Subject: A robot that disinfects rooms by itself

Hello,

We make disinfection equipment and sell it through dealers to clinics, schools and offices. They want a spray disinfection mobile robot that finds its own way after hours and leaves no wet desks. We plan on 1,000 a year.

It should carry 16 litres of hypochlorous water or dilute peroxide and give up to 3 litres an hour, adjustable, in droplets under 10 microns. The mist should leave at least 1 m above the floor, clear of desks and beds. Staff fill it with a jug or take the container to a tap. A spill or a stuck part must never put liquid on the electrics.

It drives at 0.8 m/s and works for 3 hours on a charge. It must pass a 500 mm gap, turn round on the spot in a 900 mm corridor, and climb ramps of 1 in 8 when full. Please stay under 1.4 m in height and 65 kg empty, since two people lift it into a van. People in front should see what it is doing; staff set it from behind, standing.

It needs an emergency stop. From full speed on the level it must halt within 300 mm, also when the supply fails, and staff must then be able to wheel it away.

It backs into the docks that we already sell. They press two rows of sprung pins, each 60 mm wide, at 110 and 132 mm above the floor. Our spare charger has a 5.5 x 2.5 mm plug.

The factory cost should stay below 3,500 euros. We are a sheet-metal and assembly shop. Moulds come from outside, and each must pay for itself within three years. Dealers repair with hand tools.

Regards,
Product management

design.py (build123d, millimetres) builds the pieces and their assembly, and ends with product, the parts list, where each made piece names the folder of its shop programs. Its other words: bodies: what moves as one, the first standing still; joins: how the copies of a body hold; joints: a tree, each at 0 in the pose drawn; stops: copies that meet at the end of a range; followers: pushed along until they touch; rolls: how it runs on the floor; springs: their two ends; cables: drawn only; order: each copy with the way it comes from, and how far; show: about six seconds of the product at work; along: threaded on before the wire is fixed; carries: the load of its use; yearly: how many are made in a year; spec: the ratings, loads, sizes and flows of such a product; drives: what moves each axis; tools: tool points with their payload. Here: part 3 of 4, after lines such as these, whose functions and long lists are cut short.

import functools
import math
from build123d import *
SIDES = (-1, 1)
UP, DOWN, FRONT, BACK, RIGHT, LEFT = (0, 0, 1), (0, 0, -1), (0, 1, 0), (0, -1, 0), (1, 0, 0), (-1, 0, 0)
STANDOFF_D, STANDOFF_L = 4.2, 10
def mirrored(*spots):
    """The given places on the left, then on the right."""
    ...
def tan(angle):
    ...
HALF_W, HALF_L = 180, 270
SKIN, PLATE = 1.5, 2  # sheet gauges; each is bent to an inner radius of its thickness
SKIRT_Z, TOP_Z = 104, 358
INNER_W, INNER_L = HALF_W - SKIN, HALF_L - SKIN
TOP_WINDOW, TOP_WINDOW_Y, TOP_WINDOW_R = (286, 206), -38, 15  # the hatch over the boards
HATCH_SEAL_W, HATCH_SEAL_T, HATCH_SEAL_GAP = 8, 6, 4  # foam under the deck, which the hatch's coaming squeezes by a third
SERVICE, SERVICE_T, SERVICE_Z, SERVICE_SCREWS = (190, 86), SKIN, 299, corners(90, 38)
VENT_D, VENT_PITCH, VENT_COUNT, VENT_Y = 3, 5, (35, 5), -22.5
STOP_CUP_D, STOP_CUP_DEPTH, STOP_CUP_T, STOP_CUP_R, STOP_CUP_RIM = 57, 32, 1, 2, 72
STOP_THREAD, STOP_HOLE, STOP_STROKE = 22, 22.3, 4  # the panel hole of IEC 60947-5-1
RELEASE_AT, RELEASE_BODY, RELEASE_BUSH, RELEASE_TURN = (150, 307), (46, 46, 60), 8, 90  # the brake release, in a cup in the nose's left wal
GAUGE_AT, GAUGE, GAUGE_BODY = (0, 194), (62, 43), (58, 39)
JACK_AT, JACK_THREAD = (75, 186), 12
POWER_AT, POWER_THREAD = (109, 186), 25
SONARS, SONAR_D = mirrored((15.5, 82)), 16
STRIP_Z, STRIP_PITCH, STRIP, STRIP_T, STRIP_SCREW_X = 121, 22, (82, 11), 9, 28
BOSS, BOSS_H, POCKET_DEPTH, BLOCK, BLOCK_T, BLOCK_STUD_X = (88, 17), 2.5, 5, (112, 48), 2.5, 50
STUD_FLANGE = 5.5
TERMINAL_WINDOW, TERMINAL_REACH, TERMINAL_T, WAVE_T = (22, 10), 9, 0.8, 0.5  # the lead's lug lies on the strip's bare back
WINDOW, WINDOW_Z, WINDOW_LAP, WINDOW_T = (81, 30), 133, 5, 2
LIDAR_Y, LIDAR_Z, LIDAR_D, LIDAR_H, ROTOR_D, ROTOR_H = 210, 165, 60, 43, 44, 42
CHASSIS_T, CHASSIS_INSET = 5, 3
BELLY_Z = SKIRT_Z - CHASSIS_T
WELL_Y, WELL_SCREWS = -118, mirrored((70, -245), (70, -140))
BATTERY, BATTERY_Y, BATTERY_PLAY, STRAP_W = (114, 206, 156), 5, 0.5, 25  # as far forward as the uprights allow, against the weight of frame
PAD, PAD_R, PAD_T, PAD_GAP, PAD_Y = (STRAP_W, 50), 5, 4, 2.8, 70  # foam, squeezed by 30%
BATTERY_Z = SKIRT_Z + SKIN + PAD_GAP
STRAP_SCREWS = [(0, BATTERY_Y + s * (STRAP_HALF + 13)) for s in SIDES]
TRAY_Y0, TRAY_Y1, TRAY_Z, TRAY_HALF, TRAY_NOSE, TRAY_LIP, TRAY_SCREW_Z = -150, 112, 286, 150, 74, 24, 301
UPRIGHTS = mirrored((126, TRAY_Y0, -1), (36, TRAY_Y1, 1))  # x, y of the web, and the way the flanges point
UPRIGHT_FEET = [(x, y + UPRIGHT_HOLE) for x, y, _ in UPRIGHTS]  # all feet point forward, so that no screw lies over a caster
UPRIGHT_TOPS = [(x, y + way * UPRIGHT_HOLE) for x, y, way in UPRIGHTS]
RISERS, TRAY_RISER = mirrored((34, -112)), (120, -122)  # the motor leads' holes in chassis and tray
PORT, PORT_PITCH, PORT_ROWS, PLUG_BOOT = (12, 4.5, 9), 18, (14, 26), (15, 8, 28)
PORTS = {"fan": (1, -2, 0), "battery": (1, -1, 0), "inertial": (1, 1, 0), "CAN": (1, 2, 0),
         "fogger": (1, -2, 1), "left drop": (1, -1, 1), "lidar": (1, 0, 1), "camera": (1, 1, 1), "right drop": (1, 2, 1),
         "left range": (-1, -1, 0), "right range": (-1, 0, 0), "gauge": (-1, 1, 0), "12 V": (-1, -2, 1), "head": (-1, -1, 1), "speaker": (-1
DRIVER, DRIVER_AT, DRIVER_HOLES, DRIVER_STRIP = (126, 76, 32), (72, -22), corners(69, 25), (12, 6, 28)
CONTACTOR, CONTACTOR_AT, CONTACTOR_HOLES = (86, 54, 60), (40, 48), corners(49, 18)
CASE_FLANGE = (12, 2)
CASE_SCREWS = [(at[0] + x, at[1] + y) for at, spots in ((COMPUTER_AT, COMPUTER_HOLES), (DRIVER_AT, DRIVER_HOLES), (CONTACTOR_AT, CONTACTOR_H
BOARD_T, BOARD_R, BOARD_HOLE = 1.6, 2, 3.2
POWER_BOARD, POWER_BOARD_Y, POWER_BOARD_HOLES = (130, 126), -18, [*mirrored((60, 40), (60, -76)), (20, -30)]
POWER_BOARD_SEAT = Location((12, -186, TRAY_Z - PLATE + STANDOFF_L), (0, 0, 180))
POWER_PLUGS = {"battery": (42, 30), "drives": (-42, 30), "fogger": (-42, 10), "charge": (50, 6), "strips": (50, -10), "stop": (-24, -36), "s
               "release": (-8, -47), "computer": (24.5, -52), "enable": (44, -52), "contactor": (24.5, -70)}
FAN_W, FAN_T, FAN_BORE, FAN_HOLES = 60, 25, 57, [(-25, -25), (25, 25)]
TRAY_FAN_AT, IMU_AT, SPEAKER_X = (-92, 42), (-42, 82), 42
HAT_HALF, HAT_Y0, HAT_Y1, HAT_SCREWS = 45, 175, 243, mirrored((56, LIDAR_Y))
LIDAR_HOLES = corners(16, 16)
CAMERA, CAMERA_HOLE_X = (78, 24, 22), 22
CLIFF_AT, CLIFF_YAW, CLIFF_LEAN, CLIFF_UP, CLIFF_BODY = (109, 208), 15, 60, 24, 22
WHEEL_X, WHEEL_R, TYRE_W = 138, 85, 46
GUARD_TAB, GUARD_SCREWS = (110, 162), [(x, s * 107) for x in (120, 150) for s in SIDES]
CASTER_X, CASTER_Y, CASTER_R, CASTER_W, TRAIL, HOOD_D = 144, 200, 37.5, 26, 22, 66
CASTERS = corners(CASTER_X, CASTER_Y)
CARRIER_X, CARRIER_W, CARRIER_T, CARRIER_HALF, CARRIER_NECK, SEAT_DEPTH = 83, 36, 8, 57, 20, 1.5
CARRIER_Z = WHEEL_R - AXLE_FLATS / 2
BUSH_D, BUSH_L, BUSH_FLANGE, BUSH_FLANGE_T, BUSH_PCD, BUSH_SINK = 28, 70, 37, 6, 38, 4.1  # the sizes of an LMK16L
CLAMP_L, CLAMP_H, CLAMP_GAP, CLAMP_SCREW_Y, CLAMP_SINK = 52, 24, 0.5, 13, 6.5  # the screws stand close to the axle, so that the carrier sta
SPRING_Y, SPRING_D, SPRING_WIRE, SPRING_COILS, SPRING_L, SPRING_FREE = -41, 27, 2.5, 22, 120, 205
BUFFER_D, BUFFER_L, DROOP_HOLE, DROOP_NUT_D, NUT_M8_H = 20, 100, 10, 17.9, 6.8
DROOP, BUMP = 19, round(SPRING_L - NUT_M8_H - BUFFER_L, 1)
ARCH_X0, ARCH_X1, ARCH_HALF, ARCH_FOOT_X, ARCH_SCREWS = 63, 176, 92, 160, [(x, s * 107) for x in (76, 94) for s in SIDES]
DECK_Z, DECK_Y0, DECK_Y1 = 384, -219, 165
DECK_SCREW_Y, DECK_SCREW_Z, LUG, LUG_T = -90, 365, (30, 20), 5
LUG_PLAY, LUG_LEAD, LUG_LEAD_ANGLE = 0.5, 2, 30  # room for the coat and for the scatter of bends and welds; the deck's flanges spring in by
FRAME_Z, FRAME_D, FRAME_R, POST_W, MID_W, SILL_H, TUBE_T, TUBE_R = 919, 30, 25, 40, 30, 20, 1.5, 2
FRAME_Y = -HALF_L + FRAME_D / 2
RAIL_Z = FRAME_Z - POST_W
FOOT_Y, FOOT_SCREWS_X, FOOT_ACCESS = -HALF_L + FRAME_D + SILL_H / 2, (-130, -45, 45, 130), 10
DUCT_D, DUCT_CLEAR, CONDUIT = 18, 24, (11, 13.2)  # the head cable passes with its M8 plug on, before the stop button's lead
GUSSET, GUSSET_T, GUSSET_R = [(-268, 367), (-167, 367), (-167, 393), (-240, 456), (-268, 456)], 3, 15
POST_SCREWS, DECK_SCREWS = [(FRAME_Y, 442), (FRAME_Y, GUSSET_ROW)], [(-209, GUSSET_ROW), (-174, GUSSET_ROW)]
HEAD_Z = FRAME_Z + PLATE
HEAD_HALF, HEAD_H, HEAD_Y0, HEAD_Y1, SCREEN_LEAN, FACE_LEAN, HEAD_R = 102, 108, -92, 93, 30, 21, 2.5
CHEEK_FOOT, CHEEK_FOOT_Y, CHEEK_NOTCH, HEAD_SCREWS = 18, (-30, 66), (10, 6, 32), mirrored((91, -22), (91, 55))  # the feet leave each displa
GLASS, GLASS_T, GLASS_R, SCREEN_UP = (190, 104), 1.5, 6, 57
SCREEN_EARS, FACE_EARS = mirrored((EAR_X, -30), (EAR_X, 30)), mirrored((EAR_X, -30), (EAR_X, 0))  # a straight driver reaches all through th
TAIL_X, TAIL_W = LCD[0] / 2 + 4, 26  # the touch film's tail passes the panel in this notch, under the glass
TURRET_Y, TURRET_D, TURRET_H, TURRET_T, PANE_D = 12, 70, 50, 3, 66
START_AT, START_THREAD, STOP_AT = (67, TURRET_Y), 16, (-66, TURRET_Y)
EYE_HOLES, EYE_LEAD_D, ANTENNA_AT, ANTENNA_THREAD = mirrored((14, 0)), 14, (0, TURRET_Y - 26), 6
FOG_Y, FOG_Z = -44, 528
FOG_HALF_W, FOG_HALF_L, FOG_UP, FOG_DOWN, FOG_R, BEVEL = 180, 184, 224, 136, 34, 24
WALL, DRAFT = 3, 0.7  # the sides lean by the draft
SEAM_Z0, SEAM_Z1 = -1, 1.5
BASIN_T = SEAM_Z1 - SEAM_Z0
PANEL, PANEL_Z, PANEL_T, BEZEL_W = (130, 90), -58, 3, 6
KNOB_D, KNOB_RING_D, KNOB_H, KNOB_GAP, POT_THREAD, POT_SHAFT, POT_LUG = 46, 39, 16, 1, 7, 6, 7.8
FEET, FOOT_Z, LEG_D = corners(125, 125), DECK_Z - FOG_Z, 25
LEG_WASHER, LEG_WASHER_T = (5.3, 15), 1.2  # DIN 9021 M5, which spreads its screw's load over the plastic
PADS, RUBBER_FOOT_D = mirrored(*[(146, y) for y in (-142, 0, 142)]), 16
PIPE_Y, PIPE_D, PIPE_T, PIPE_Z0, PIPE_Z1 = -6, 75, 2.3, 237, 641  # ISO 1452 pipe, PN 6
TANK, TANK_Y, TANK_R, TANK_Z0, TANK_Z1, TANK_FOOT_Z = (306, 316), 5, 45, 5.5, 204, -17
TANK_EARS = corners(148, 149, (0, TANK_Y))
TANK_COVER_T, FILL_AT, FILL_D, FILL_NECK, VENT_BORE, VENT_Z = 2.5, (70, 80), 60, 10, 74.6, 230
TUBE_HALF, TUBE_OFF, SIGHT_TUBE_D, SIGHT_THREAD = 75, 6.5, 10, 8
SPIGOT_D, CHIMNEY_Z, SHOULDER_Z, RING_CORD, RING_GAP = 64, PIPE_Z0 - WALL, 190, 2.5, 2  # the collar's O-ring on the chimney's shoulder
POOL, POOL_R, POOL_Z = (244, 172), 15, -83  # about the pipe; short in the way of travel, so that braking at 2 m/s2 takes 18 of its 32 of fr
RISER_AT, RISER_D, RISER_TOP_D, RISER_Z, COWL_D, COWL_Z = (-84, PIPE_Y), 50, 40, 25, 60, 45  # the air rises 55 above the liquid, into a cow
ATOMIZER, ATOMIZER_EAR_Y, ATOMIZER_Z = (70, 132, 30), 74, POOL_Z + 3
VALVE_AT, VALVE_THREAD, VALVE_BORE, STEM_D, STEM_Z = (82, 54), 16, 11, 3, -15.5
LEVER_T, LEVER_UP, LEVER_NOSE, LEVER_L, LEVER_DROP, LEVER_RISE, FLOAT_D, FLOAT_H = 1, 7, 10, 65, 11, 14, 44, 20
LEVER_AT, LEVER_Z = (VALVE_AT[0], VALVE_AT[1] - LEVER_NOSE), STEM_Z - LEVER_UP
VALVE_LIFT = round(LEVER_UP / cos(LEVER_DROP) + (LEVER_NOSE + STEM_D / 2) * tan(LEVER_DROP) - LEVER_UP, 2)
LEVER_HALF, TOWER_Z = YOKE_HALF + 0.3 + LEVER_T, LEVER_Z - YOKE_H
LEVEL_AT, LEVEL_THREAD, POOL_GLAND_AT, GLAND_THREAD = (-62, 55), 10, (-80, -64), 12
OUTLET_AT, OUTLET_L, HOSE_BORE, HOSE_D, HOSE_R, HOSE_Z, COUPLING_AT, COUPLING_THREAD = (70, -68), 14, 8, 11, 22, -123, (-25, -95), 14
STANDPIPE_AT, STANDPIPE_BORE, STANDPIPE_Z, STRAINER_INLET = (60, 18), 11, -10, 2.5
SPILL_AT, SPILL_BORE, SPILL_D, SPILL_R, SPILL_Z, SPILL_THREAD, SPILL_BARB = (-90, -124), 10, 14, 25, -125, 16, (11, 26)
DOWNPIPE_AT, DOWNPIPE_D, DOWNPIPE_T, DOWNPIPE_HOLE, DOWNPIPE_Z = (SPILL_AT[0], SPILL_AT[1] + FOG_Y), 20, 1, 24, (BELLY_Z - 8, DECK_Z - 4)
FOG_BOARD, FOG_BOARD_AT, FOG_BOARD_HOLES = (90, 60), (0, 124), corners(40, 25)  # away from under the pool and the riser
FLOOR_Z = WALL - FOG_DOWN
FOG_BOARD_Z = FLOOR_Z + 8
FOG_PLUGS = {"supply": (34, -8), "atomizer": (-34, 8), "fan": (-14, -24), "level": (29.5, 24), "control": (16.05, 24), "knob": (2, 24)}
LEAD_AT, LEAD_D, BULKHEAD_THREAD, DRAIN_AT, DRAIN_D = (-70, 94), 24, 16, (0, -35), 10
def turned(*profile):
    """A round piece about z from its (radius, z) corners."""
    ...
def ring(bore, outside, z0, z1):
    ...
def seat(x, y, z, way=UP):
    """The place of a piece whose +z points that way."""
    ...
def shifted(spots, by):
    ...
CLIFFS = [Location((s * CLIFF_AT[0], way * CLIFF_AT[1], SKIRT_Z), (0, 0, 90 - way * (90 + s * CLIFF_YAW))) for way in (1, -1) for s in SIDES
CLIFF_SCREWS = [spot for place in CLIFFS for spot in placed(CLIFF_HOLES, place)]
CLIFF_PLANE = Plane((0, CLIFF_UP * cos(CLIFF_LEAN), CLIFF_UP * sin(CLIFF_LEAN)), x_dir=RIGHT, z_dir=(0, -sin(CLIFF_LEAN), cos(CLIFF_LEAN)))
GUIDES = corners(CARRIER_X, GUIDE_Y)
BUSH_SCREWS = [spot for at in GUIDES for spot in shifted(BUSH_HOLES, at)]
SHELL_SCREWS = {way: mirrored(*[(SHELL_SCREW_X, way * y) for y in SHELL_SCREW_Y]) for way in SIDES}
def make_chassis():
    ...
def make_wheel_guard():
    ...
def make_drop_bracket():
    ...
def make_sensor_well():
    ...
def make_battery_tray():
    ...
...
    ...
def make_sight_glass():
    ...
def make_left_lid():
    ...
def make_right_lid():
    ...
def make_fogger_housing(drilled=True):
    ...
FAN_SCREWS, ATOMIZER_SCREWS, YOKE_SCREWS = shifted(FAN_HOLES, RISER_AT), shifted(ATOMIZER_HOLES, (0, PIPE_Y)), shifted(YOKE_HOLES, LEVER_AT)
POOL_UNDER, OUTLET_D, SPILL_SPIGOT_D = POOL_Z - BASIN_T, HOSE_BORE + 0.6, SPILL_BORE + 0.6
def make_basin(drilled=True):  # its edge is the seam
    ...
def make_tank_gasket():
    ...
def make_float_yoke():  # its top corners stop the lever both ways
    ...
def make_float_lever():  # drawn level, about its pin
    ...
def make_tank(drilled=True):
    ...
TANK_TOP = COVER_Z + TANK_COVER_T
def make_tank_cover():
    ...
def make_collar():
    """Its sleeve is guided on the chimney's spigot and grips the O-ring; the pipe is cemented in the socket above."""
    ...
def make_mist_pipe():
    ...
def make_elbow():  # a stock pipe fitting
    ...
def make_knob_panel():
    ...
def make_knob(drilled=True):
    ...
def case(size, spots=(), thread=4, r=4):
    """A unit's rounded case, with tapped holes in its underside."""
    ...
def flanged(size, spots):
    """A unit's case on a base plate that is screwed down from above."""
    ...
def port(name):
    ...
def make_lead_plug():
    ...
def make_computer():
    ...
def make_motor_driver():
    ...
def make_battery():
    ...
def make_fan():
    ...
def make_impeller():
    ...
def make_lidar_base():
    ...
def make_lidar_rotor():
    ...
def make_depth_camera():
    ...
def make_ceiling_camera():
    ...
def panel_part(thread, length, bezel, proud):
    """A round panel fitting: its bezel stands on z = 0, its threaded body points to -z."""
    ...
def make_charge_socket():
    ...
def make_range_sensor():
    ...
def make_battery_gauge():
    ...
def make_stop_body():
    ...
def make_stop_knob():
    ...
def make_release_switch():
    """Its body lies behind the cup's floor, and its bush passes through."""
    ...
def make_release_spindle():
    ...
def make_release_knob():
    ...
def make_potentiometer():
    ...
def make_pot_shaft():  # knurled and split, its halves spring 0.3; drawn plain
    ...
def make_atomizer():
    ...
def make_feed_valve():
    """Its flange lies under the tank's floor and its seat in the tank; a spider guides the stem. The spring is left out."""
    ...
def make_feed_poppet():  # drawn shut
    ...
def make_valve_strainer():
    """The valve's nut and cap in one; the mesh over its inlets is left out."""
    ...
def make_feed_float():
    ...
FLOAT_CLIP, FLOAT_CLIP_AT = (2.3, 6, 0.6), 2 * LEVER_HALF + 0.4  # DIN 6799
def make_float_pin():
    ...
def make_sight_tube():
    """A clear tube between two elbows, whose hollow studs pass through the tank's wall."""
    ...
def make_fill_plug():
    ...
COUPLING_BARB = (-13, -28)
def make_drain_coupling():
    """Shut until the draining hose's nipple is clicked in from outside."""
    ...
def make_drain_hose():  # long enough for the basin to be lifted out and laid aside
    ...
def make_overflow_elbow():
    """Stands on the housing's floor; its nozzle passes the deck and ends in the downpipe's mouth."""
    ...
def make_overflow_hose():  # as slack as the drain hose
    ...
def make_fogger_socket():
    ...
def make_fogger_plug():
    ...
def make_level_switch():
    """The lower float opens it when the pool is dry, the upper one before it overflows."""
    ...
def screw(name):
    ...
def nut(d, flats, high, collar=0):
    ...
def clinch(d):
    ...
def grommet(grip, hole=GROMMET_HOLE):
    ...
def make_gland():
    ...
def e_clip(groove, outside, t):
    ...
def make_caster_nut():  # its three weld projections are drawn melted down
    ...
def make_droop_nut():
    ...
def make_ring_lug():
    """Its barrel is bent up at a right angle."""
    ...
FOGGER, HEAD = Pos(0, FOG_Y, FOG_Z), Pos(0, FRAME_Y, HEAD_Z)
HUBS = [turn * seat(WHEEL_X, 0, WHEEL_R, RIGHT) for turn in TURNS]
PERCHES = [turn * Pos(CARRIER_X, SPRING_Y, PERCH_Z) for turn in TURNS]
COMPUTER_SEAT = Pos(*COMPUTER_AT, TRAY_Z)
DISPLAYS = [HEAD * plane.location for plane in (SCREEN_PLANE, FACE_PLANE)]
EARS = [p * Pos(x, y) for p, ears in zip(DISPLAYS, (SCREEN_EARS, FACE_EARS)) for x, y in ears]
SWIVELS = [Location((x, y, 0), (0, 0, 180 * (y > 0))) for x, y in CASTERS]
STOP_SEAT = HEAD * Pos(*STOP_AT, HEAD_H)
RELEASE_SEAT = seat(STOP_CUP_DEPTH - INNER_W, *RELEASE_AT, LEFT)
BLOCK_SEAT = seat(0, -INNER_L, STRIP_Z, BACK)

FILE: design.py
TERMINAL_SEATS = [BLOCK_SEAT * seat(x, y, POCKET_Z, DOWN) for x, y in STRIP_ROWS]
SERVICE_SEAT = seat(0, -HALF_L, SERVICE_Z, BACK)
PANEL_SEAT = FOGGER * PANEL_PLANE.location
VALVE_SEAT = FOGGER * Pos(*VALVE_AT, TANK_Z0)
LEVER_SEAT = FOGGER * Pos(*LEVER_AT, LEVER_Z)
LEVER = LEVER_SEAT * Rot(LEVER_DROP, 0, 0)
TUBE_SEAT, COUPLING_SEAT, BULKHEAD_SEAT = FOGGER * TUBE_PLANE.location, FOGGER * COUPLING_PLANE.location, FOGGER * Pos(*LEAD_AT, FOOT_Z)
SPILL_SEAT = FOGGER * Pos(*SPILL_AT, FLOOR_Z)
FAN_SEATS = [Pos(*TRAY_FAN_AT, TRAY_Z - PLATE - FAN_T), FOGGER * Pos(*RISER_AT, POOL_UNDER - FAN_T)]
FLIP = Rot(180, 0, 0)

# name: the standard part, and its places
SCREWS = {
    "Clamp screw": ("ISO4762 M6x25", [p * Pos(0, t * CLAMP_SCREW_Y, CLAMP_GAP + CLAMP_H - CLAMP_SINK) for p in CARRIERS for t in SIDES]),
    "Post screw": ("ISO4762 M8x20", [seat(x, y, CARRIER_Z - CARRIER_T, DOWN) for x, y in GUIDES]),
    "Bushing screw": ("ISO4762 M4x8", [seat(x, y, BELLY_Z - BUSH_FLANGE_T + BUSH_SINK, DOWN) for x, y in BUSH_SCREWS]),
    "Arch screw": ("ISO7380 M5x6", [seat(x, y, SKIRT_Z + PLATE) for x, y in mirrored(*ARCH_SCREWS)]),
    "Droop bolt": ("ISO4017 M8x160", [p * Pos(0, 0, PLATE) for p in PERCHES]),
    "Guard screw": ("ISO7380 M4x8", [seat(x, y, BELLY_Z - PLATE, DOWN) for x, y in mirrored(*GUARD_SCREWS) + WELL_SCREWS]),
    "Strap screw": ("ISO4762 M6x12", [seat(x, y, SKIRT_Z + 2 * SKIN) for x, y in STRAP_SCREWS]),
    "Upright screw": ("ISO7380 M6x12", [seat(x, y, BELLY_Z, DOWN) for x, y in UPRIGHT_FEET] + [seat(x, y, TOP_Z) for x, y in UPRIGHT_TOPS]),
    "Tray screw": ("ISO7380 M4x8", [seat(x, y + way * PLATE, TRAY_SCREW_Z, (0, way, 0)) for x, y, way in UPRIGHTS]),
    "Case screw": ("ISO7380 M4x8", [seat(x, y, TRAY_Z + CASE_FLANGE[1]) for x, y in CASE_SCREWS]),
    "Board screw": ("ISO7045 M3x6", [POWER_BOARD_SEAT * Pos(x, y, BOARD_T) for x, y in POWER_BOARD_HOLES]),
    "Fan screw": ("ISO4762 M4x30", [FAN_SEATS[0] * seat(x, y, 0, DOWN) for x, y in FAN_HOLES]),
    "Bracket screw": ("ISO7380 M4x8", [seat(x, y, SKIRT_Z + PLATE) for x, y in HAT_SCREWS + CLIFF_SCREWS]),
    "Lidar screw": ("ISO7380 M3x8", [seat(x, y + LIDAR_Y, LIDAR_Z - PLATE, DOWN) for x, y in LIDAR_HOLES]),
    "Camera screw": ("ISO7380 M3x8", [seat(s * CAMERA_HOLE_X, HAT_Y1 - PLATE, WINDOW_Z, BACK) for s in SIDES] + [HEAD * seat(x, TURRET_Y, HEAD_H - SKIN, DOWN) for x, _ in EYE_HOLES]),
    "Shell screw": ("ISO7380 M4x10", [seat(x, y, BELLY_Z, DOWN) for x, y in SHELL_SCREWS[-1] + SHELL_SCREWS[1]]),
    "Service screw": ("ISO7380 M3x6", [SERVICE_SEAT * Pos(x, y, SERVICE_T) for x, y in SERVICE_SCREWS]),
    "Strip screw": ("ISO7045 M3x6", [BLOCK_SEAT * seat(x, y, POCKET_Z - BLOCK_T, DOWN) for x, y in STRIP_SCREWS]),
    "Terminal screw": ("ISO7045 M4x6", [p * Pos(0, 0, TERMINAL_T + WAVE_T) for p in TERMINAL_SEATS]),
    "Frame screw": ("ISO4762 M5x8", [seat(x, FOOT_Y, TOP_Z + TUBE_T) for x in FOOT_SCREWS_X]),
    "Deck screw": ("ISO7380 M5x8", [seat(s * HALF_W, DECK_SCREW_Y, DECK_SCREW_Z, (s, 0, 0)) for s in SIDES]),
    "Gusset screw": ("ISO10642 M4x10", [seat(s * (HALF_W + GUSSET_T), y, z, (s, 0, 0)) for s in SIDES for y, z in POST_SCREWS + DECK_SCREWS]),
    "Head screw": ("ISO7380 M4x8", [HEAD * seat(x, y, -PLATE, DOWN) for x, y in HEAD_SCREWS]),
    "Display screw": ("ISO7380 M3x6", [p * seat(0, 0, -LCD_BACK, DOWN) for p in EARS]),
    "Fogger screw": ("ISO4762 M5x12", [FOGGER * Pos(x, y, FOOT_Z + WALL + BASIN_T + LEG_WASHER_T) for x, y in FEET]),
    "Fogger board screw": ("TAPPING 2.9x9.5", [FOGGER * Pos(x, y, FOG_BOARD_Z + BOARD_T) for x, y in shifted(FOG_BOARD_HOLES, FOG_BOARD_AT)]),
    "Tank screw": ("TAPPING 2.9x9.5", [FOGGER * seat(x, y, TANK_Z1 - WALL, DOWN) for x, y in TANK_EARS]),
    "Blower screw": ("TAPPING 3.5x32", [FAN_SEATS[1] * seat(x, y, 0, DOWN) for x, y in FAN_HOLES]),
    "Atomizer screw": ("TAPPING 3.5x13", [FOGGER * Pos(x, y, ATOMIZER_Z + 11) for x, y in ATOMIZER_SCREWS]),
    "Yoke screw": ("TAPPING 2.9x9.5", [FOGGER * Pos(x, y, TOWER_Z + LEVER_T) for x, y in YOKE_SCREWS]),
    "Float screw": ("ISO7380 M4x6", [LEVER * Pos(0, -LEVER_L, LEVER_UP)]),
}
CLINCH_NUTS = {
    "Upright nut": (6, [seat(x, y, SKIRT_Z + PLATE) for x, y in UPRIGHT_FEET] + [seat(x, y, TOP_Z - 2 * PLATE, DOWN) for x, y in UPRIGHT_TOPS]),
    "Strap nut": (6, [seat(x, y, BELLY_Z, DOWN) for x, y in STRAP_SCREWS]),
    "Service nut": (3, [SERVICE_SEAT * seat(x, y, -SKIN, DOWN) for x, y in SERVICE_SCREWS]),
    "Gusset nut": (4, [seat(s * (HALF_W - PLATE), y, z, (-s, 0, 0)) for s in SIDES for y, z in DECK_SCREWS]),
    "Case nut": (4, [seat(x, y, TRAY_Z - PLATE, DOWN) for x, y in CASE_SCREWS]),
    "Tray nut": (4, [seat(x, y - way * PLATE, TRAY_SCREW_Z, (0, -way, 0)) for x, y, way in UPRIGHTS] + [FAN_SEATS[0] * Pos(x, y, FAN_T + PLATE) for x, y in FAN_HOLES]),
    "Shell nut": (4, [seat(x, y, SKIRT_Z + SKIN) for x, y in SHELL_SCREWS[-1] + SHELL_SCREWS[1]]),
    "Frame nut": (5, [seat(x, FOOT_Y, TOP_Z - PLATE, DOWN) for x in FOOT_SCREWS_X]),
    "Deck nut": (5, [seat(x, y + FOG_Y, DECK_Z - PLATE, DOWN) for x, y in FEET]),
    "Head nut": (4, [HEAD * Pos(x, y, SKIN) for x, y in HEAD_SCREWS]),
}
# name: thread, pitch, across flats, height, place
PANEL_NUTS = {
    "Stop nut": (STOP_THREAD, 1, 27, 5, HEAD * seat(*STOP_AT, HEAD_H - SKIN, DOWN)),
    "Release nut": (STOP_THREAD, 1, 27, 5, RELEASE_SEAT),
    "Power nut": (POWER_THREAD, 1, 29, 4, seat(POWER_AT[0], -INNER_L, POWER_AT[1], FRONT)),
    "Socket nut": (JACK_THREAD, 1, 15, 3, seat(JACK_AT[0], -INNER_L, JACK_AT[1], FRONT)),
    "Start nut": (START_THREAD, 1, 19, 3, HEAD * seat(*START_AT, HEAD_H - SKIN, DOWN)),
    "Antenna nut": (ANTENNA_THREAD, 0.75, 8, 2, HEAD * seat(*ANTENNA_AT, HEAD_H - SKIN, DOWN)),
    "Pot nut": (POT_THREAD, 0.75, 10, 2.5, PANEL_SEAT * Pos(0, 0, PANEL_T)),
    "Overflow nut": (SPILL_THREAD, 1.5, 22, 5, SPILL_SEAT * seat(0, 0, -WALL, DOWN)),
    "Level nut": (LEVEL_THREAD, 1.5, 15, 5, FOGGER * seat(*LEVEL_AT, POOL_UNDER, DOWN)),
    "Basin gland nut": (GLAND_THREAD, 1.5, 17, 5, FOGGER * seat(*POOL_GLAND_AT, POOL_UNDER, DOWN)),
    "Bulkhead nut": (BULKHEAD_THREAD, 1, 19, 3, BULKHEAD_SEAT * seat(0, 0, -PLATE, DOWN)),
    "Coupling nut": (COUPLING_THREAD, 1.5, 19, 5, COUPLING_SEAT * seat(0, 0, -WALL, DOWN)),
}


def each(places, piece):
    return [place * piece for place in places]


def screws(name):
    return each(SCREWS[name][1], screw(SCREWS[name][0]))


def clinch_nuts(name):
    return each(CLINCH_NUTS[name][1], clinch(CLINCH_NUTS[name][0]))


def panel_nut(name):
    d, _, flats, high, place = PANEL_NUTS[name]
    return place * nut(d, flats, high)


if __name__ == "__main__":
    bearings = [hub * Pos(0, 0, z) for hub in HUBS for z in BEARING_Z]
    assembly = Compound(children=[
        make_chassis(),  # Chassis-1
        *each(SWIVELS, make_caster_stem()),  # Caster stem
        *each(SWIVELS, make_caster_hood()),  # Caster hood
        *each([p * seat(0, TRAIL, CASTER_R, RIGHT) for p in SWIVELS], make_caster_wheel()),  # Caster wheel
        *each([Pos(x, y, SKIRT_Z) for x, y in CASTERS], make_caster_nut()),  # Caster nut
        *each([Pos(x, y, BELLY_Z - BUSH_FLANGE_T) for x, y in GUIDES], make_guide_bushing()),  # Guide bushing
        *each([Pos(x, y, CARRIER_Z - SEAT_DEPTH) for x, y in GUIDES], make_guide_post()),  # Guide post
        *each(CARRIERS, make_wheel_carrier()),  # Wheel carrier
        *each([p * Pos(0, 0, CLAMP_GAP) for p in CARRIERS], make_axle_clamp()),  # Axle clamp
        *each(HUBS, make_motor_axle()),  # Motor axle
        *each(HUBS, make_motor_stator()),  # Motor stator
        *each(HUBS, make_encoder_head()),  # Encoder head
        *each(bearings, ring(17, 22.8, 0, 10)),  # Hub bearing inner ring
        *each(bearings, ring(22.9, 35, 0, 10)),  # Hub bearing outer ring
        *each(HUBS, ring(110.4, 124, -11, 11)),  # Motor rotor
        *each(HUBS, make_motor_drum()),  # Motor drum
        *each(HUBS, make_motor_cover()),  # Motor cover
        *each(HUBS, ring(50, 64, -19, -16)),  # Encoder ring
        *each(HUBS, ring(16, 26.3, -24.5, -19.5)),  # Hub seal
        *each(HUBS, make_tyre()),  # Tyre
        *each([p * Pos(0, 0, -SPRING_L) for p in PERCHES], make_spring()),  # Suspension spring
        *each(TURNS, make_wheel_arch()),  # Wheel arch
        *each([p * FLIP for p in PERCHES], nut(8, 13, NUT_M8_H)),  # Perch nut
        *each([p * seat(0, 0, -NUT_M8_H, DOWN) for p in PERCHES], ring(7.5, BUFFER_D, 0, BUFFER_L)),  # Bump stop
        *each([p * seat(0, SPRING_Y, -CARRIER_T - DROOP, DOWN) for p in CARRIERS], make_droop_nut()),  # Droop nut
        *each(TURNS, make_wheel_guard()),  # Wheel guard
        make_sensor_well(),  # Sensor well-1
        *each([Pos(x, y, BELLY_Z) for x, y in RISERS], grommet(CHASSIS_T)),  # Chassis grommet
        *each(CLIFFS, make_drop_bracket()),  # Drop bracket
        *each([p * CLIFF_PLANE.offset(PLATE).location for p in CLIFFS], panel_part(8, 10, 16, CLIFF_BODY)),  # Drop sensor
        *each([p * CLIFF_PLANE.location * FLIP for p in CLIFFS], nut(8, 13, 4)),  # Sensor nut
        Pos(0, BATTERY_Y, SKIRT_Z) * make_battery_tray(),  # Battery tray-1
        *each([Pos(0, BATTERY_Y + s * PAD_Y, z - (PAD_T - PAD_GAP) / 2) for z in (BATTERY_Z - PAD_GAP, BATTERY_Z + BATTERY[2]) for s in SIDES], make_battery_pad()),  # Battery pad
        Pos(0, BATTERY_Y, BATTERY_Z) * make_battery(),  # Battery-1
        Pos(0, BATTERY_Y, SKIRT_Z + SKIN) * make_battery_strap(),  # Battery strap-1
        *each([Pos(x, y, SKIRT_Z) for x, y, way in UPRIGHTS if way > 0], make_upright()),  # Upright
        *each([Location((x, y, SKIRT_Z), (0, 0, 180)) for x, y, way in UPRIGHTS if way < 0], make_rear_upright()),  # Rear upright
        make_electronics_tray(),  # Electronics tray-1
        Pos(*TRAY_RISER, TRAY_Z - PLATE) * grommet(PLATE),  # Tray grommet-1
        *each([POWER_BOARD_SEAT * Pos(x, y, -STANDOFF_L) for x, y in POWER_BOARD_HOLES], ring(3, STANDOFF_D, 0, STANDOFF_L)),  # Standoff
        POWER_BOARD_SEAT * make_power_board(),  # Power board-1
        COMPUTER_SEAT * make_computer(),  # Navigation computer-1
        *each([COMPUTER_SEAT * port(name) for name in PORTS], make_lead_plug()),  # Lead plug
        Pos(*DRIVER_AT, TRAY_Z) * make_motor_driver(),  # Motor driver-1
        Pos(*CONTACTOR_AT, TRAY_Z) * flanged(CONTACTOR, CONTACTOR_HOLES),  # Brake contactor-1
        Pos(*IMU_AT, TRAY_Z) * case((36, 36, 14)),  # Inertial sensor-1
        FAN_SEATS[0] * make_fan(),  # Cooling fan-1
        FAN_SEATS[0] * make_impeller(),  # Cooling impeller-1
        FAN_SEATS[1] * make_fan(),  # Mist fan-1
        FAN_SEATS[1] * make_impeller(),  # Mist impeller-1
        make_lidar_bracket(),  # Lidar bracket-1
        Pos(0, LIDAR_Y, LIDAR_Z) * make_lidar_base(),  # Lidar base-1
        Pos(0, LIDAR_Y, LIDAR_Z + LIDAR_H) * make_lidar_rotor(),  # Lidar rotor-1
        seat(0, HAT_Y1, WINDOW_Z, FRONT) * make_depth_camera(),  # Depth camera-1
        make_shell_wall(),  # Shell wall-1
        make_nose(),  # Nose-1
        make_front_cover(),  # Front cover-1
        make_top_plate(),  # Top plate-1
        Pos(*DOWNPIPE_AT, DOWNPIPE_Z[0]) * make_downpipe(),  # Downpipe-1
        *each([Location((0, TOP_WINDOW_Y, TOP_Z - PLATE), (0, 0, turn)) for turn in (180, 0)], make_hatch_coaming()),  # Hatch coaming
        make_slot_floor(),  # Slot floor-1
        make_slot_ceiling(),  # Slot ceiling-1
        make_slot_back(),  # Slot back-1
        *each([Plane((s * (HALF_W - PLATE - LUG_PLAY), DECK_SCREW_Y, TOP_Z), x_dir=(0, -s, 0), z_dir=(-s, 0, 0)).location for s in SIDES], make_deck_lug()),  # Deck lug
        seat(-INNER_W, *RELEASE_AT, RIGHT) * make_stop_cup(),  # Stop cup-1
        STOP_SEAT * make_stop_body(),  # Stop button-1
        STOP_SEAT * make_stop_knob(),  # Stop knob-1
        RELEASE_SEAT * make_release_switch(),  # Release switch-1
        RELEASE_SEAT * make_release_spindle(),  # Release spindle-1
        RELEASE_SEAT * make_release_knob(),  # Release knob-1
        seat(GAUGE_AT[0], -HALF_L, GAUGE_AT[1], BACK) * make_battery_gauge(),  # Battery gauge-1
        seat(JACK_AT[0], -HALF_L, JACK_AT[1], BACK) * make_charge_socket(),  # Charge socket-1
        seat(POWER_AT[0], -HALF_L, POWER_AT[1], BACK) * panel_part(POWER_THREAD, 32, 28, 4),  # Power button-1
        *each([seat(x, -HALF_L, z, BACK) for x, z in SONARS], make_range_sensor()),  # Range sensor
        BLOCK_SEAT * make_contact_block(),  # Contact block-1
        *each([BLOCK_SEAT * Pos(x, y, POCKET_Z) for x, y in STRIP_ROWS], make_charging_strip()),  # Charging strip
        *each(TERMINAL_SEATS, make_ring_lug()),  # Ring lug
        *each([p * Pos(0, 0, TERMINAL_T) for p in TERMINAL_SEATS], ring(4.3, 9, 0, WAVE_T)),  # Terminal washer
        *each([BLOCK_SEAT * seat(s * BLOCK_STUD_X, 0, 0, DOWN) for s in SIDES], turned((0, 0), (STUD_FLANGE / 2, 0), (STUD_FLANGE / 2, 0.8), (2, 0.8), (2, 10), (0, 10))),  # Weld stud
        *each([BLOCK_SEAT * seat(s * BLOCK_STUD_X, 0, -BLOCK_T, DOWN) for s in SIDES], nut(4, 7, 3.2, 1.8)),  # Block nut
        SERVICE_SEAT * make_service_plate(),  # Service plate-1
        SERVICE_SEAT * seat(SPEAKER_X, VENT_Y + 3, 0, DOWN) * case((70, 28, 18)),  # Speaker-1
        seat(0, INNER_L, WINDOW_Z, BACK) * make_front_window(),  # Front window-1
        make_deck(),  # Deck-1
        Pos(0, TOP_WINDOW_Y, DECK_Z - PLATE - HATCH_SEAL_T) * make_hatch_gasket(),  # Hatch gasket-1
        *each([Location((s * (HALF_W - POST_W / 2), FRAME_Y, TOP_Z), (0, 0, 180 * (s < 0))) for s in SIDES], make_side_post()),  # Side post
        *each([Plane((s * (HALF_W - TUBE_T), FRAME_Y, TOP_Z), x_dir=(0, -s, 0), z_dir=(-s, 0, 0)).location for s in SIDES], make_nut_bar()),  # Nut bar
        Pos(0, FRAME_Y, TOP_Z + SILL_H) * make_middle_post(),  # Middle post-1
        Pos(0, FRAME_Y, TOP_Z + SILL_H / 2) * make_sill(),  # Sill-1
        Pos(0, FOOT_Y, TOP_Z + SILL_H / 2) * make_frame_foot(),  # Frame foot-1
        *each([seat(s * RAIL_HALF, FOOT_Y, TOP_Z + SILL_H / 2, (s, 0, 0)) for s in SIDES], make_foot_cap()),  # Foot cap
        Pos(0, FRAME_Y, RAIL_Z + POST_W / 2) * make_top_rail(),  # Top rail-1
        *each([Location((0, FRAME_Y, RAIL_Z + POST_W / 2), (0, 0, turn)) for turn in (180, 0)], make_corner_cap()),  # Corner cap
        HEAD * make_head_shelf(),  # Head shelf-1
        *each([Pos(0, FRAME_Y, z - PLATE) for z in (TOP_Z, HEAD_Z)], grommet(PLATE, DUCT_D)),  # Duct grommet
        Pos(0, FRAME_Y, 0) * ring(*CONDUIT, TOP_Z - 8, HEAD_Z + 4),  # Cable sleeve-1
        Pos(-HALF_W, 0, 0) * make_left_gusset(),  # Left gusset-1
        Pos(HALF_W, 0, 0) * make_right_gusset(),  # Right gusset-1
        HEAD * make_head_hood(),  # Head hood-1
        HEAD * make_left_cheek(),  # Left cheek-1
        HEAD * make_right_cheek(),  # Right cheek-1
        HEAD * Pos(0, TURRET_Y, HEAD_H) * make_turret(),  # Turret-1
        HEAD * Pos(0, TURRET_Y, HEAD_H + TURRET_H - WINDOW_T) * make_turret_window(),  # Turret window-1
        HEAD * Pos(0, TURRET_Y, HEAD_H) * make_ceiling_camera(),  # Ceiling camera-1
        HEAD * Pos(*ANTENNA_AT, HEAD_H) * panel_part(ANTENNA_THREAD, 10, 9, 44),  # Antenna-1
        HEAD * Pos(*START_AT, HEAD_H) * panel_part(START_THREAD, 24, 20, 3.5),  # Start button-1
        DISPLAYS[0] * display(14, SCREEN_EARS),  # Touch screen-1
        DISPLAYS[1] * display(5, FACE_EARS),  # Face display-1
        DISPLAYS[0] * case((*GLASS, GLASS_T), r=GLASS_R),  # Touch glass-1
        DISPLAYS[1] * case((*GLASS, GLASS_T), r=GLASS_R),  # Face glass-1
        *each([p * FLIP for p in EARS], ring(3, STANDOFF_D, 0, STANDOFF_L)),  # Display standoff
        FOGGER * make_fogger_housing(),  # Fogger housing-1
        *each([FOGGER * Pos(x, y, -FOG_DOWN) for x, y in PADS], turned((0, 0), (RUBBER_FOOT_D / 2, 0), (RUBBER_FOOT_D / 2, FOOT_Z + FOG_DOWN), (0, FOOT_Z + FOG_DOWN))),  # Rubber foot
        BULKHEAD_SEAT * make_fogger_socket(),  # Fogger socket-1
        BULKHEAD_SEAT * make_fogger_plug(),  # Fogger plug-1
        COUPLING_SEAT * make_drain_coupling(),  # Drain coupling-1
        FOGGER * make_drain_hose(),  # Drain hose-1
        *each([COUPLING_SEAT * Pos(0, 0, COUPLING_BARB[0] - 9), FOGGER * Pos(*OUTLET_AT, POOL_UNDER - 10)], ring(HOSE_D - 0.3, HOSE_D + 1.2, 0, 6)),  # Hose clip
        SPILL_SEAT * make_overflow_elbow(),  # Overflow elbow-1
        FOGGER * make_overflow_hose(),  # Overflow hose-1

        *each([SPILL_SEAT * seat(SPILL_BARB[0] + 3, 0, SPILL_Z - FLOOR_Z, RIGHT), FOGGER * Pos(*STANDPIPE_AT, POOL_UNDER - 10)], ring(SPILL_D - 0.3, SPILL_D + 1.2, 0, 6)),  # Overflow clip
        FOGGER * Pos(*FOG_BOARD_AT, FOG_BOARD_Z) * make_fogger_board(),  # Fogger board-1
        PANEL_SEAT * make_knob_panel(),  # Knob panel-1
        PANEL_SEAT * Pos(0, 0, -WALL) * make_potentiometer(),  # Potentiometer-1
        PANEL_SEAT * Pos(0, 0, -WALL) * make_pot_shaft(),  # Potentiometer shaft-1
        PANEL_SEAT * Pos(0, 0, PANEL_T + KNOB_GAP) * make_knob(),  # Knob-1
        FOGGER * make_basin(),  # Basin-1
        FOGGER * Pos(0, PIPE_Y, ATOMIZER_Z) * make_atomizer(),  # Atomizer-1
        FOGGER * Pos(*LEVEL_AT, POOL_Z) * make_level_switch(),  # Level switch-1
        FOGGER * Pos(*POOL_GLAND_AT, POOL_Z) * make_gland(),  # Cable gland-1
        *each([FOGGER * Pos(x, y, FOOT_Z + WALL + BASIN_T) for x, y in FEET], ring(*LEG_WASHER, 0, LEG_WASHER_T)),  # Fogger washer
        LEVER_SEAT * make_float_yoke(),  # Float yoke-1
        LEVER * make_float_lever(),  # Float lever-1
        LEVER * Pos(0, -LEVER_L, LEVER_UP - LEVER_T) * make_feed_float(),  # Feed float-1
        LEVER_SEAT * seat(-LEVER_HALF - 0.2, 0, 0, RIGHT) * make_float_pin(),  # Float pin-1
        LEVER_SEAT * Plane((FLOAT_CLIP_AT - LEVER_HALF - 0.2, 0, 0), x_dir=BACK, z_dir=RIGHT).location * e_clip(*FLOAT_CLIP),  # Float clip-1
        FOGGER * Pos(0, PIPE_Y, SEAM_Z1) * make_tank_gasket(),  # Tank gasket-1
        FOGGER * make_tank(),  # Tank-1
        VALVE_SEAT * make_feed_valve(),  # Feed valve-1
        VALVE_SEAT * Pos(0, 0, VALVE_LIFT) * make_feed_poppet(),  # Feed poppet-1
        VALVE_SEAT * Pos(0, 0, WALL) * make_valve_strainer(),  # Valve strainer-1
        TUBE_SEAT * make_sight_tube(),  # Sight tube-1
        TUBE_SEAT * Pos(0, 1.5 - TUBE_HALF, TUBE_OFF) * Sphere(3.5),  # Sight ball-1
        *each([TUBE_SEAT * seat(x, y, -WALL, DOWN) for x, y in TUBE_ENDS], nut(SIGHT_THREAD, 13, 5)),  # Sight nut
        FOGGER * make_tank_cover(),  # Tank cover-1
        FOGGER * Pos(*FILL_AT, TANK_TOP) * make_fill_plug(),  # Fill plug-1
        FOGGER * make_shroud(),  # Shroud-1
        FOGGER * SIGHT_PLANE.location * Pos(0, 0, -WALL - WINDOW_T) * make_sight_glass(),  # Sight glass-1
        FOGGER * make_left_lid(),  # Left lid-1
        FOGGER * make_right_lid(),  # Right lid-1
        FOGGER * Pos(0, PIPE_Y, 0) * make_collar(),  # Collar-1
        FOGGER * Pos(0, PIPE_Y, SHOULDER_Z + RING_CORD / 2 + 0.1) * Torus((SPIGOT_D - 0.5 + RING_CORD) / 2, RING_CORD / 2),  # Collar seal-1
        FOGGER * Pos(0, PIPE_Y, PIPE_Z0) * make_mist_pipe(),  # Mist pipe-1
        FOGGER * Pos(0, PIPE_Y, PIPE_Z1) * make_elbow(),  # Elbow-1
        *screws("Clamp screw"),  # Clamp screw
        *screws("Post screw"),  # Post screw
        *screws("Bushing screw"),  # Bushing screw
        *screws("Arch screw"),  # Arch screw
        *screws("Droop bolt"),  # Droop bolt
        *screws("Guard screw"),  # Guard screw
        *screws("Strap screw"),  # Strap screw
        *screws("Upright screw"),  # Upright screw
        *screws("Tray screw"),  # Tray screw
        *screws("Case screw"),  # Case screw
        *screws("Board screw"),  # Board screw
        *screws("Fan screw"),  # Fan screw
        *screws("Bracket screw"),  # Bracket screw
        *screws("Lidar screw"),  # Lidar screw
        *screws("Camera screw"),  # Camera screw
        *screws("Shell screw"),  # Shell screw
        *screws("Service screw"),  # Service screw
        *screws("Strip screw"),  # Strip screw
        *screws("Terminal screw"),  # Terminal screw
        *screws("Frame screw"),  # Frame screw
        *screws("Deck screw"),  # Deck screw
        *screws("Gusset screw"),  # Gusset screw
        *screws("Head screw"),  # Head screw
        *screws("Display screw"),  # Display screw
        *screws("Fogger screw"),  # Fogger screw
        *screws("Fogger board screw"),  # Fogger board screw
        *screws("Tank screw"),  # Tank screw
        *screws("Blower screw"),  # Blower screw
        *screws("Atomizer screw"),  # Atomizer screw
        *screws("Yoke screw"),  # Yoke screw
        *screws("Float screw"),  # Float screw
        *clinch_nuts("Upright nut"),  # Upright nut
        *clinch_nuts("Strap nut"),  # Strap nut
        *clinch_nuts("Service nut"),  # Service nut
        *clinch_nuts("Gusset nut"),  # Gusset nut
        *clinch_nuts("Case nut"),  # Case nut
        *clinch_nuts("Tray nut"),  # Tray nut
        *clinch_nuts("Shell nut"),  # Shell nut
        *clinch_nuts("Frame nut"),  # Frame nut
        *clinch_nuts("Deck nut"),  # Deck nut
        *clinch_nuts("Head nut"),  # Head nut
        panel_nut("Stop nut"),  # Stop nut-1
        panel_nut("Release nut"),  # Release nut-1
        panel_nut("Power nut"),  # Power nut-1
        panel_nut("Socket nut"),  # Socket nut-1
        panel_nut("Start nut"),  # Start nut-1
        panel_nut("Antenna nut"),  # Antenna nut-1
        panel_nut("Pot nut"),  # Pot nut-1
        panel_nut("Overflow nut"),  # Overflow nut-1
        panel_nut("Level nut"),  # Level nut-1
        panel_nut("Basin gland nut"),  # Basin gland nut-1
        panel_nut("Bulkhead nut"),  # Bulkhead nut-1
        panel_nut("Coupling nut"),  # Coupling nut-1
    ])


# ---- The product
WHITE, BLACK, DARK = "white paint", "black paint", "#26262a plastic"
HANDS = ("left", "right")
MOTOR = "6.5 inch hub servo motor 24 V 160 W, 8 Nm, with Hall sensors and 1400 line encoder"
CASTER = "75 mm hooded swivel castor with M12 stem, 60 kg"
FANS = {"Cooling": "fan 60 x 25 with brushless motor, 12 V 1.5 W", "Mist": "fan 60 x 25 with brushless motor, 24 V 3 W, IP67, with speed signal"}
LIDAR = "905 nm lidar with scan motor and encoder, 12 V 3 W"
STOP = "emergency stop switch 22 mm, latching, normally closed, 24 V 5 A"
RELEASE = "rotary cam switch for a 22 mm hole, two detents, 4 poles of 40 A and one auxiliary pole"
POT = "potentiometer 100k, 16 mm, 270 degrees, with 21 detents and a 6 mm knurled split shaft"
VALVE = "PP tank valve M16, shut by a spring of 0.3 N on a silicone seat, with sealing washer"
SIGHT_TUBE = "clear PP sight tube 10 x 8 with a red float ball, M8 studs 150 apart, with sealing washers"


def made(name, material, finish, **more):
    return name, {"folder": name.lower().replace(" ", "_"), "material": material, "finish": finish, **more}


def bought(name, what, finish, grams, *threads, **more):
    return name, {"bought": what, "finish": finish, "grams": grams, **({"threads": list(threads)} if threads else {}), **more}


def thread(male, d, pitch, z0, z1, at=(0, 0)):
    return {"male": male, "d": d, "pitch": pitch, "from": [*at, z0], "to": [*at, z1]}


def tapped(spots, d):
    return [thread(False, d, {3: 0.5, 4: 0.7}[d], 0, 8, at) for at in spots]


def named(name, *numbers):
    """The copies of a piece with those numbers; of a fastener, all copies."""
    return [f"{name}-{k}" for k in numbers or range(1, len({**SCREWS, **CLINCH_NUTS}[name][1]) + 1)]


def put(copies, way, travel=40):
    return {"put": [copies] if isinstance(copies, str) else copies, "from": list(way), "travel": travel}


def against(way):
    return [-v for v in way]


def group(name, *steps):
    first = steps[0] if isinstance(steps[0], list) else [steps[0]]
    return {"group": name, "steps": [{"put": first}, *steps[1:]]}


def joined(kind, piece, *others):
    return [[other, piece, kind] for other in others]


def hinge(name, on, at, axis, **more):
    return {"name": name, "type": "hinge", "on": on, "moves": name, "at": list(at), "axis": list(axis), **more}


def motor_fixed(k):
    return [*named("Motor axle", k), *named("Motor stator", k), *named("Encoder head", k), *named("Hub bearing inner ring", 2 * k - 1, 2 * k)]


def motor_turning(k):
    return [f"{name}-{k}" for name in ("Motor rotor", "Motor drum", "Motor cover", "Encoder ring", "Hub seal", "Tyre")] + named("Hub bearing outer ring", 2 * k - 1, 2 * k)


def drive_steps(k):
    """One side's bushings, its carrier with posts and motor, its spring and the arch that bears it."""
    pair = (2 * k - 1, 2 * k)
    return [put(named("Guide bushing", *pair), DOWN, 80), put(named("Bushing screw", *range(8 * k - 7, 8 * k + 1)), DOWN),
            group(f"carrier {k}", f"Wheel carrier-{k}", put(named("Guide post", *pair), UP), put(named("Post screw", *pair), DOWN),
                  put(motor_fixed(k) + motor_turning(k), UP, 200), put(f"Axle clamp-{k}", UP), put(named("Clamp screw", *pair), UP)),
            put(f"@carrier {k}", DOWN, 120), put(f"Suspension spring-{k}", UP, 60),
            group(f"arch {k}", f"Wheel arch-{k}", put(f"Droop bolt-{k}", UP, 170), put(f"Perch nut-{k}", DOWN, 165), put(f"Bump stop-{k}", DOWN, 160)),
            put(f"@arch {k}", UP, 180), put(named("Arch screw", *range(4 * k - 3, 4 * k + 1)), UP), put(f"Droop nut-{k}", DOWN)]


def display_steps(plane, panel, glass, numbers):
    """The panel comes up the slope from the head's open foot, and its screws straight through that foot."""
    return [put(panel, -plane.y_dir, 125), put(named("Display screw", *numbers), -plane.z_dir, 160), put(glass, plane.z_dir)]


def lead(d, *points, first="base", finish="black rubber"):
    """A cable along straight runs, with each corner rounded to a little over three diameters."""
    points = [Vector(p) for p in points]
    ways = [(b - a).normalized() for a, b in zip(points, points[1:])]
    through = [[first, points[0], ways[0]]]
    for corner, a, b in zip(points[1:], ways, ways[1:]):
        reach = 3.4 * d * tan(a.get_angle(b) / 2)
        through += [["base", corner - a * reach, a], ["base", corner + b * reach, b]]
    through.append(["base", points[-1], ways[-1]])
    kept = [p for p, before in zip(through, [None, *through]) if not before or (p[1] - before[1]).dot(p[2]) > 1]
    return {"d": d, "finish": finish, "through": [[body, [round(v, 2) for v in at], [round(v, 3) for v in way]] for body, at, way in kept]}


def plug(name, high, across=0, along=0):
    """From a plug of the power board, or from one of its poles, straight up."""
    x, y, z = (POWER_BOARD_SEAT * Pos(*POWER_PLUGS[name], BOARD_T)).position
    return [(x + across, y + along, z), (x + across, y + along, high)]


def from_port(name, run, high=None):
    """From one of the computer's plugs straight on, and then up or down to that height."""
    start, end = (tuple((COMPUTER_SEAT * port(name) * Pos(0, 0, PLUG_BOOT[2] + z)).position) for z in (0, run))
    return [start, end] + ([(*end[:2], high)] if high else [])


def to_the_nose(name, x, y, low):
    """From the computer over the tray's front lip, and down between the front uprights to that height."""
    return [*from_port(name, 15, 338), (x, y, 338), (x, 146, 338), (x, 146, low)]


def fog_plug(name, high):
    x, y = shifted([FOG_PLUGS[name]], FOG_BOARD_AT)[0]
    return in_fogger((x, y, FOG_BOARD_Z + BOARD_T), (x, y, high))


def in_fogger(*points):
    return [(x, y + FOG_Y, z + FOG_Z) for x, y, z in points]


def in_head(*points):
    return [(x, y + FRAME_Y, z + HEAD_Z) for x, y, z in points]


def behind(plane, x, y, depth, run):
    """Toward a socket in the back of a display."""
    return in_head(*[tuple(plane.from_local_coords((x, y, -z))) for z in (depth + run, depth)])


def drop_sensor(k, run=30):
    """Toward the back of a drop sensor."""
    return [tuple((CLIFFS[k] * CLIFF_PLANE.location * Pos(0, 0, PLATE + CLIFF_BODY + z)).position) for z in (run, 0)]


DRIVER_Y0, BATTERY_Y0 = DRIVER_AT[1] - DRIVER[1] / 2 - DRIVER_STRIP[0], BATTERY_Y - BATTERY[1] / 2
CONTACTOR_X0, CONTACTOR_Y0 = (at - size / 2 for at, size in zip(CONTACTOR_AT, CONTACTOR))
RELEASE_X1, RELEASE_Y0 = STOP_CUP_DEPTH + STOP_CUP_T + RELEASE_BODY[2] - INNER_W, RELEASE_AT[0] - RELEASE_BODY[1] / 2
MOTOR_TERMINALS_X, POLES = [TRAY_RISER[0] + 7 * s for s in SIDES], ((-1, "red rubber"), (1, "black rubber"))
BULKHEAD_X, BULKHEAD_Y = LEAD_AT[0], LEAD_AT[1] + FOG_Y

CABLES = [
    # Battery and drives: two wires of 4 mm2 each
    *[lead(4.5, *plug("battery", 341.5 + 3.5 * s, 0, 3.6 * s), (-30, -254.5 - 3.5 * s, 341.5 + 3.5 * s), (-30, -254.5 - 3.5 * s, 245 - 4 * s), (-30, BATTERY_Y0, 245 - 4 * s), finish=colour) for s, colour in POLES],
    *[lead(4.5, *plug("drives", 341, 0, 3.6 * s), (92 - 4 * s, -216 + 3.6 * s, 341), (92 - 4 * s, -135, 341), (92 - 4 * s, -100, 302), (92 - 4 * s, DRIVER_Y0, 302), finish=colour) for s, colour in POLES],
    # Motors; from their terminals to the brake contactor and on to the release switch, with three cores of 2.5 mm2 each
    *[lead(6.5, (s * (WHEEL_X + AXLE_END + 6), 0, WHEEL_R), (s * 24, 0, WHEEL_R), (s * 20, -44, 58), (x, y, 58), (x, y, 214 - 9 * s), (TRAY_RISER[0] + 4 * s, TRAY_RISER[1], 214 - 9 * s),
           (TRAY_RISER[0] + 4 * s, TRAY_RISER[1], 309), (end, DRIVER_Y0, 309), first=f"{hand} carrier") for s, hand, (x, y), end in zip(SIDES, HANDS, RISERS, MOTOR_TERMINALS_X)],
    *[lead(8, (x, DRIVER_Y0 + 6, TRAY_Z + DRIVER_STRIP[2]), (x, DRIVER_Y0 + 6, 342), (x - 56, -5, 340), (x - 56, CONTACTOR_Y0, 340)) for x in MOTOR_TERMINALS_X],
    *[lead(8, (CONTACTOR_X0, 68, z), (x, 68, z), (x, RELEASE_Y0, z)) for x, z in ((-112, 311), (-132, 321))],
    lead(4, *plug("contactor", 326), (0, -60, 326), (10, CONTACTOR_Y0 - 20, 326), (10, CONTACTOR_Y0, 326)),
    lead(3, *plug("release", 332), (-12, -90, 332), (-12, 80, 332), (-72, 100, 320), (-72, RELEASE_AT[0], 320), (RELEASE_X1, RELEASE_AT[0], 320)),
    lead(3, *plug("enable", 322), (30, -100, 322), (45, -95, 300), (45, DRIVER_Y0, 300)),
    # Computer
    lead(4, *from_port("12 V", 16, 348), *plug("12 V", 348)[::-1]),
    lead(4, *from_port("board", 16, 340), *plug("computer", 340)[::-1]),
    lead(4, *from_port("CAN", 14), (-14, 52, 300), (-14, DRIVER_AT[1], 300), (DRIVER_AT[0] - DRIVER[0] / 2, DRIVER_AT[1], 300)),
    lead(3, *from_port("fan", 14), (-140, 52, 300), (-140, 52, 272), (TRAY_FAN_AT[0] - FAN_W / 2, 52, 272)),
    lead(3, *from_port("inertial", 5), (-54, IMU_AT[1] - 23, 295), (-54, IMU_AT[1] - 18, 295)),
    lead(3, *from_port("battery", 52, 240), (-BATTERY[0] / 2, 90, 240)),
    lead(4, *to_the_nose("lidar", -3, 103, 185), (-3, LIDAR_Y - LIDAR_D / 2, 185)),
    lead(4, *to_the_nose("camera", 3, 99, 150), (0, 185, 150), (0, 210, 107), (0, HAT_Y1 + 17, 107), (0, HAT_Y1 + 17, WINDOW_Z - CAMERA[1] / 2)),
    lead(3, *to_the_nose("left drop", -9, 107, 170), (-75, 150, 170), *drop_sensor(0)),
    lead(3, *to_the_nose("right drop", 9, 95, 170), (75, 150, 170), *drop_sensor(1)),
    lead(3, *from_port("gauge", 29.5, 225), (-24, -190, 225), (-24, -190, GAUGE_AT[1]), (-24, 18 - HALF_L, GAUGE_AT[1])),
    *[lead(3, *from_port(f"{hand} range", 29.5, high), (-45, -150, high), (x, -200, high), (x, -236, high), (x, -236, z), (x, 20 - HALF_L, z)) for hand, high, (x, z) in zip(HANDS, (142, 148), SONARS)],
    lead(3, *from_port("speaker", 35, 274), (SPEAKER_X, -201, 274), (SPEAKER_X, 18 - HALF_L, 274)),
    # From the range sensors on to the rear drop sensors
    *[lead(3, (x + 5 * s, 20 - HALF_L, z), (x + 5 * s, -236, z), (x + 5 * s, -236, 165), (103 * s, -186, 165), *drop_sensor(k, 16)) for k, s, (x, z) in zip((2, 3), SIDES, SONARS)],
    # Buttons, and the charging inlets with two wires of 1 mm2 each
    lead(3, *plug("stop", 326), (36, -180, 326), (-3.4, -230, 326), (-3.4, FRAME_Y, 326), *in_head((-3.4, 0, 30), (*STOP_AT, 30), (*STOP_AT, HEAD_H - 40))),  # beside the head's cable in the middle post
    lead(4, *plug("switch", 332), (20, -187, 332), (97, -187, 332), (97, -187, 250), (POWER_AT[0], -205, 220), (POWER_AT[0], -205, POWER_AT[1]), (POWER_AT[0], 32 - HALF_L, POWER_AT[1])),
    *[lead(2.5, *plug("charge", 326 - 2.5 * s, -2.5 * s), (-67 + 2.5 * s, -192, 326 - 2.5 * s), (-67 + 2.5 * s, -192, 233 + 2 * s), (JACK_AT[0] + 2 * s, -215, 233 + 2 * s), (JACK_AT[0] + 2 * s, -215, JACK_AT[1]),
           (JACK_AT[0] + 2 * s, 18 - HALF_L, JACK_AT[1]), finish=colour) for s, colour in POLES],
    *[lead(2.5, *plug("strips", 326 - 2.5 * s, -2.5 * s), (-70 + 2.5 * s, -176, 326 - 2.5 * s), (-70 + 2.5 * s, -170, z), (-60, -188, z), (TERMINAL_REACH, -222, z),
           (TERMINAL_REACH, 12 - POCKET_Z - INNER_L, z), finish=colour) for (s, colour), z in zip(POLES, (STRIP_Z + STRIP_PITCH / 2, STRIP_Z - STRIP_PITCH / 2))],
    # Head
    lead(6, *from_port("head", 35.5, 264), (-40, -153.5, 264), (1.8, -212, 264), (1.8, FRAME_Y, 264), *in_head((1.8, 0, 24)), behind(SCREEN_PLANE, 0, 5, LCD_BACK + 14, 0)[1]),
    lead(0.5, *behind(SCREEN_PLANE, TAIL_X - 2, 0, LCD_BACK + 7, -LCD_BACK - 7), behind(SCREEN_PLANE, 55, 0, LCD_BACK + 7, 0)[1]),  # the touch film's flat tail
    lead(3, *behind(SCREEN_PLANE, 25, 5, LCD_BACK + 14, 25)[::-1], *behind(FACE_PLANE, -25, 0, LCD_BACK + 5, 25)),
    lead(3, *in_head((0, TURRET_Y, HEAD_H), (0, TURRET_Y, 80), (-30, TURRET_Y + 10, 45)), *behind(SCREEN_PLANE, -30, 15, LCD_BACK + 14, 25)),
    lead(2, *in_head((*ANTENNA_AT, HEAD_H - 10), (*ANTENNA_AT, 75), (8, ANTENNA_AT[1] + 15, 60)), *behind(SCREEN_PLANE, 10, 15, LCD_BACK + 14, 15)),
    lead(3, *in_head((*START_AT, HEAD_H - 24), (*START_AT, 60), (50, TURRET_Y + 8, 30)), *behind(SCREEN_PLANE, 45, 5, LCD_BACK + 14, 22)),
    # To the deck's socket, each with a loop that lets the deck be lifted by 250
    lead(6, *plug("fogger", 348), (70, -135, 348), (122, -85, 366), (122, 0, 366), (20, 0, 366), (-25, 10, 344), (BULKHEAD_X + 2, BULKHEAD_Y - 2, 344), (BULKHEAD_X + 2, BULKHEAD_Y - 2, DECK_Z - 14)),
    lead(4, *from_port("fogger", 15, 345), (-130, -110, 345), (-90, -110, 345), (-90, 20, 345), (BULKHEAD_X - 3, BULKHEAD_Y + 3, 345), (BULKHEAD_X - 3, BULKHEAD_Y + 3, DECK_Z - 14)),
    # In the fogger; the basin's three leads each have a loop that lets it be lifted out and laid aside
    lead(6, *in_fogger((LEAD_AT[0] + 2, LEAD_AT[1] - 1.5, FOOT_Z + 42), (LEAD_AT[0] + 2, LEAD_AT[1] - 1.5, -68), (-30, 114, -68)), *fog_plug("supply", -68)[::-1]),
    lead(4, *in_fogger((LEAD_AT[0] - 3, LEAD_AT[1] + 2, FOOT_Z + 42), (LEAD_AT[0] - 3, LEAD_AT[1] + 2, -58), (-40, 122, -58)), *fog_plug("control", -58)[::-1]),
    lead(5, *fog_plug("atomizer", -45), *in_fogger((-100, 102, -45), (-138, 90, -45), (-138, POOL_GLAND_AT[1], -45), (-138, POOL_GLAND_AT[1], -120), (*POOL_GLAND_AT, -120), (*POOL_GLAND_AT, -28),
                                                   (-30, POOL_GLAND_AT[1], -28), (-30, POOL_GLAND_AT[1], ATOMIZER_Z + ATOMIZER[2]))),
    lead(3, *fog_plug("level", -15), *in_fogger((30, 92, -15), (-148, 92, -15), (-148, LEVEL_AT[1], -15), (-148, LEVEL_AT[1], -120), (*LEVEL_AT, -120), (*LEVEL_AT, POOL_Z - 14))),
    lead(3, *fog_plug("fan", -30), *in_fogger((-160, 100, -30), (-160, PIPE_Y, -30), (-160, PIPE_Y, -100), (RISER_AT[0] - FAN_W / 2, PIPE_Y, -100))),
    lead(3, *fog_plug("knob", -80), *in_fogger((0, 155, PANEL_Z), (0, FOG_HALF_L - 12.7, PANEL_Z))),
]
PANEL_WAY, SCREEN_WAY, FACE_WAY, TUBE_WAY, COUPLING_WAY = (list(plane.z_dir) for plane in (PANEL_PLANE, SCREEN_PLANE, FACE_PLANE, TUBE_PLANE, COUPLING_PLANE))
CLIFF_WAYS = [list(Plane(p * CLIFF_PLANE.location).z_dir) for p in CLIFFS]
FRONT_PLUGS, REAR_PLUGS = ([f"Lead plug-{k}" for k, (face, *_) in enumerate(PORTS.values(), 1) if face == way] for way in (1, -1))
FOUR = (1, 2, 3, 4)
UPRIGHT_COPIES = ("Rear upright-1", "Upright-1", "Rear upright-2", "Upright-2")

product = {
    "name": "Spray disinfection robot",
    "yearly": 1000,
    "pieces": dict([
        made("Chassis", "mild steel S235", BLACK),
        made("Wheel carrier", "structural steel S355", BLACK),
        *[made(name, "steel DC01", BLACK) for name in ("Wheel guard", "Wheel arch", "Sensor well", "Battery tray", "Battery strap", "Upright", "Rear upright", "Lidar bracket", "Drop bracket")],
        *[made(name, "steel DC01", WHITE) for name in ("Shell wall", "Nose", "Front cover", "Top plate", "Slot floor", "Slot ceiling", "Slot back", "Stop cup", "Service plate", "Deck",
                                                       "Hatch coaming", "Foot cap", "Corner cap", "Head shelf", "Head hood", "Left cheek", "Right cheek")],
        *[made(name, "mild steel S235", WHITE) for name in ("Deck lug", "Nut bar", "Side post", "Middle post", "Sill", "Frame foot", "Top rail", "Left gusset", "Right gusset")],
        made("Downpipe", "stainless steel 304", WHITE),
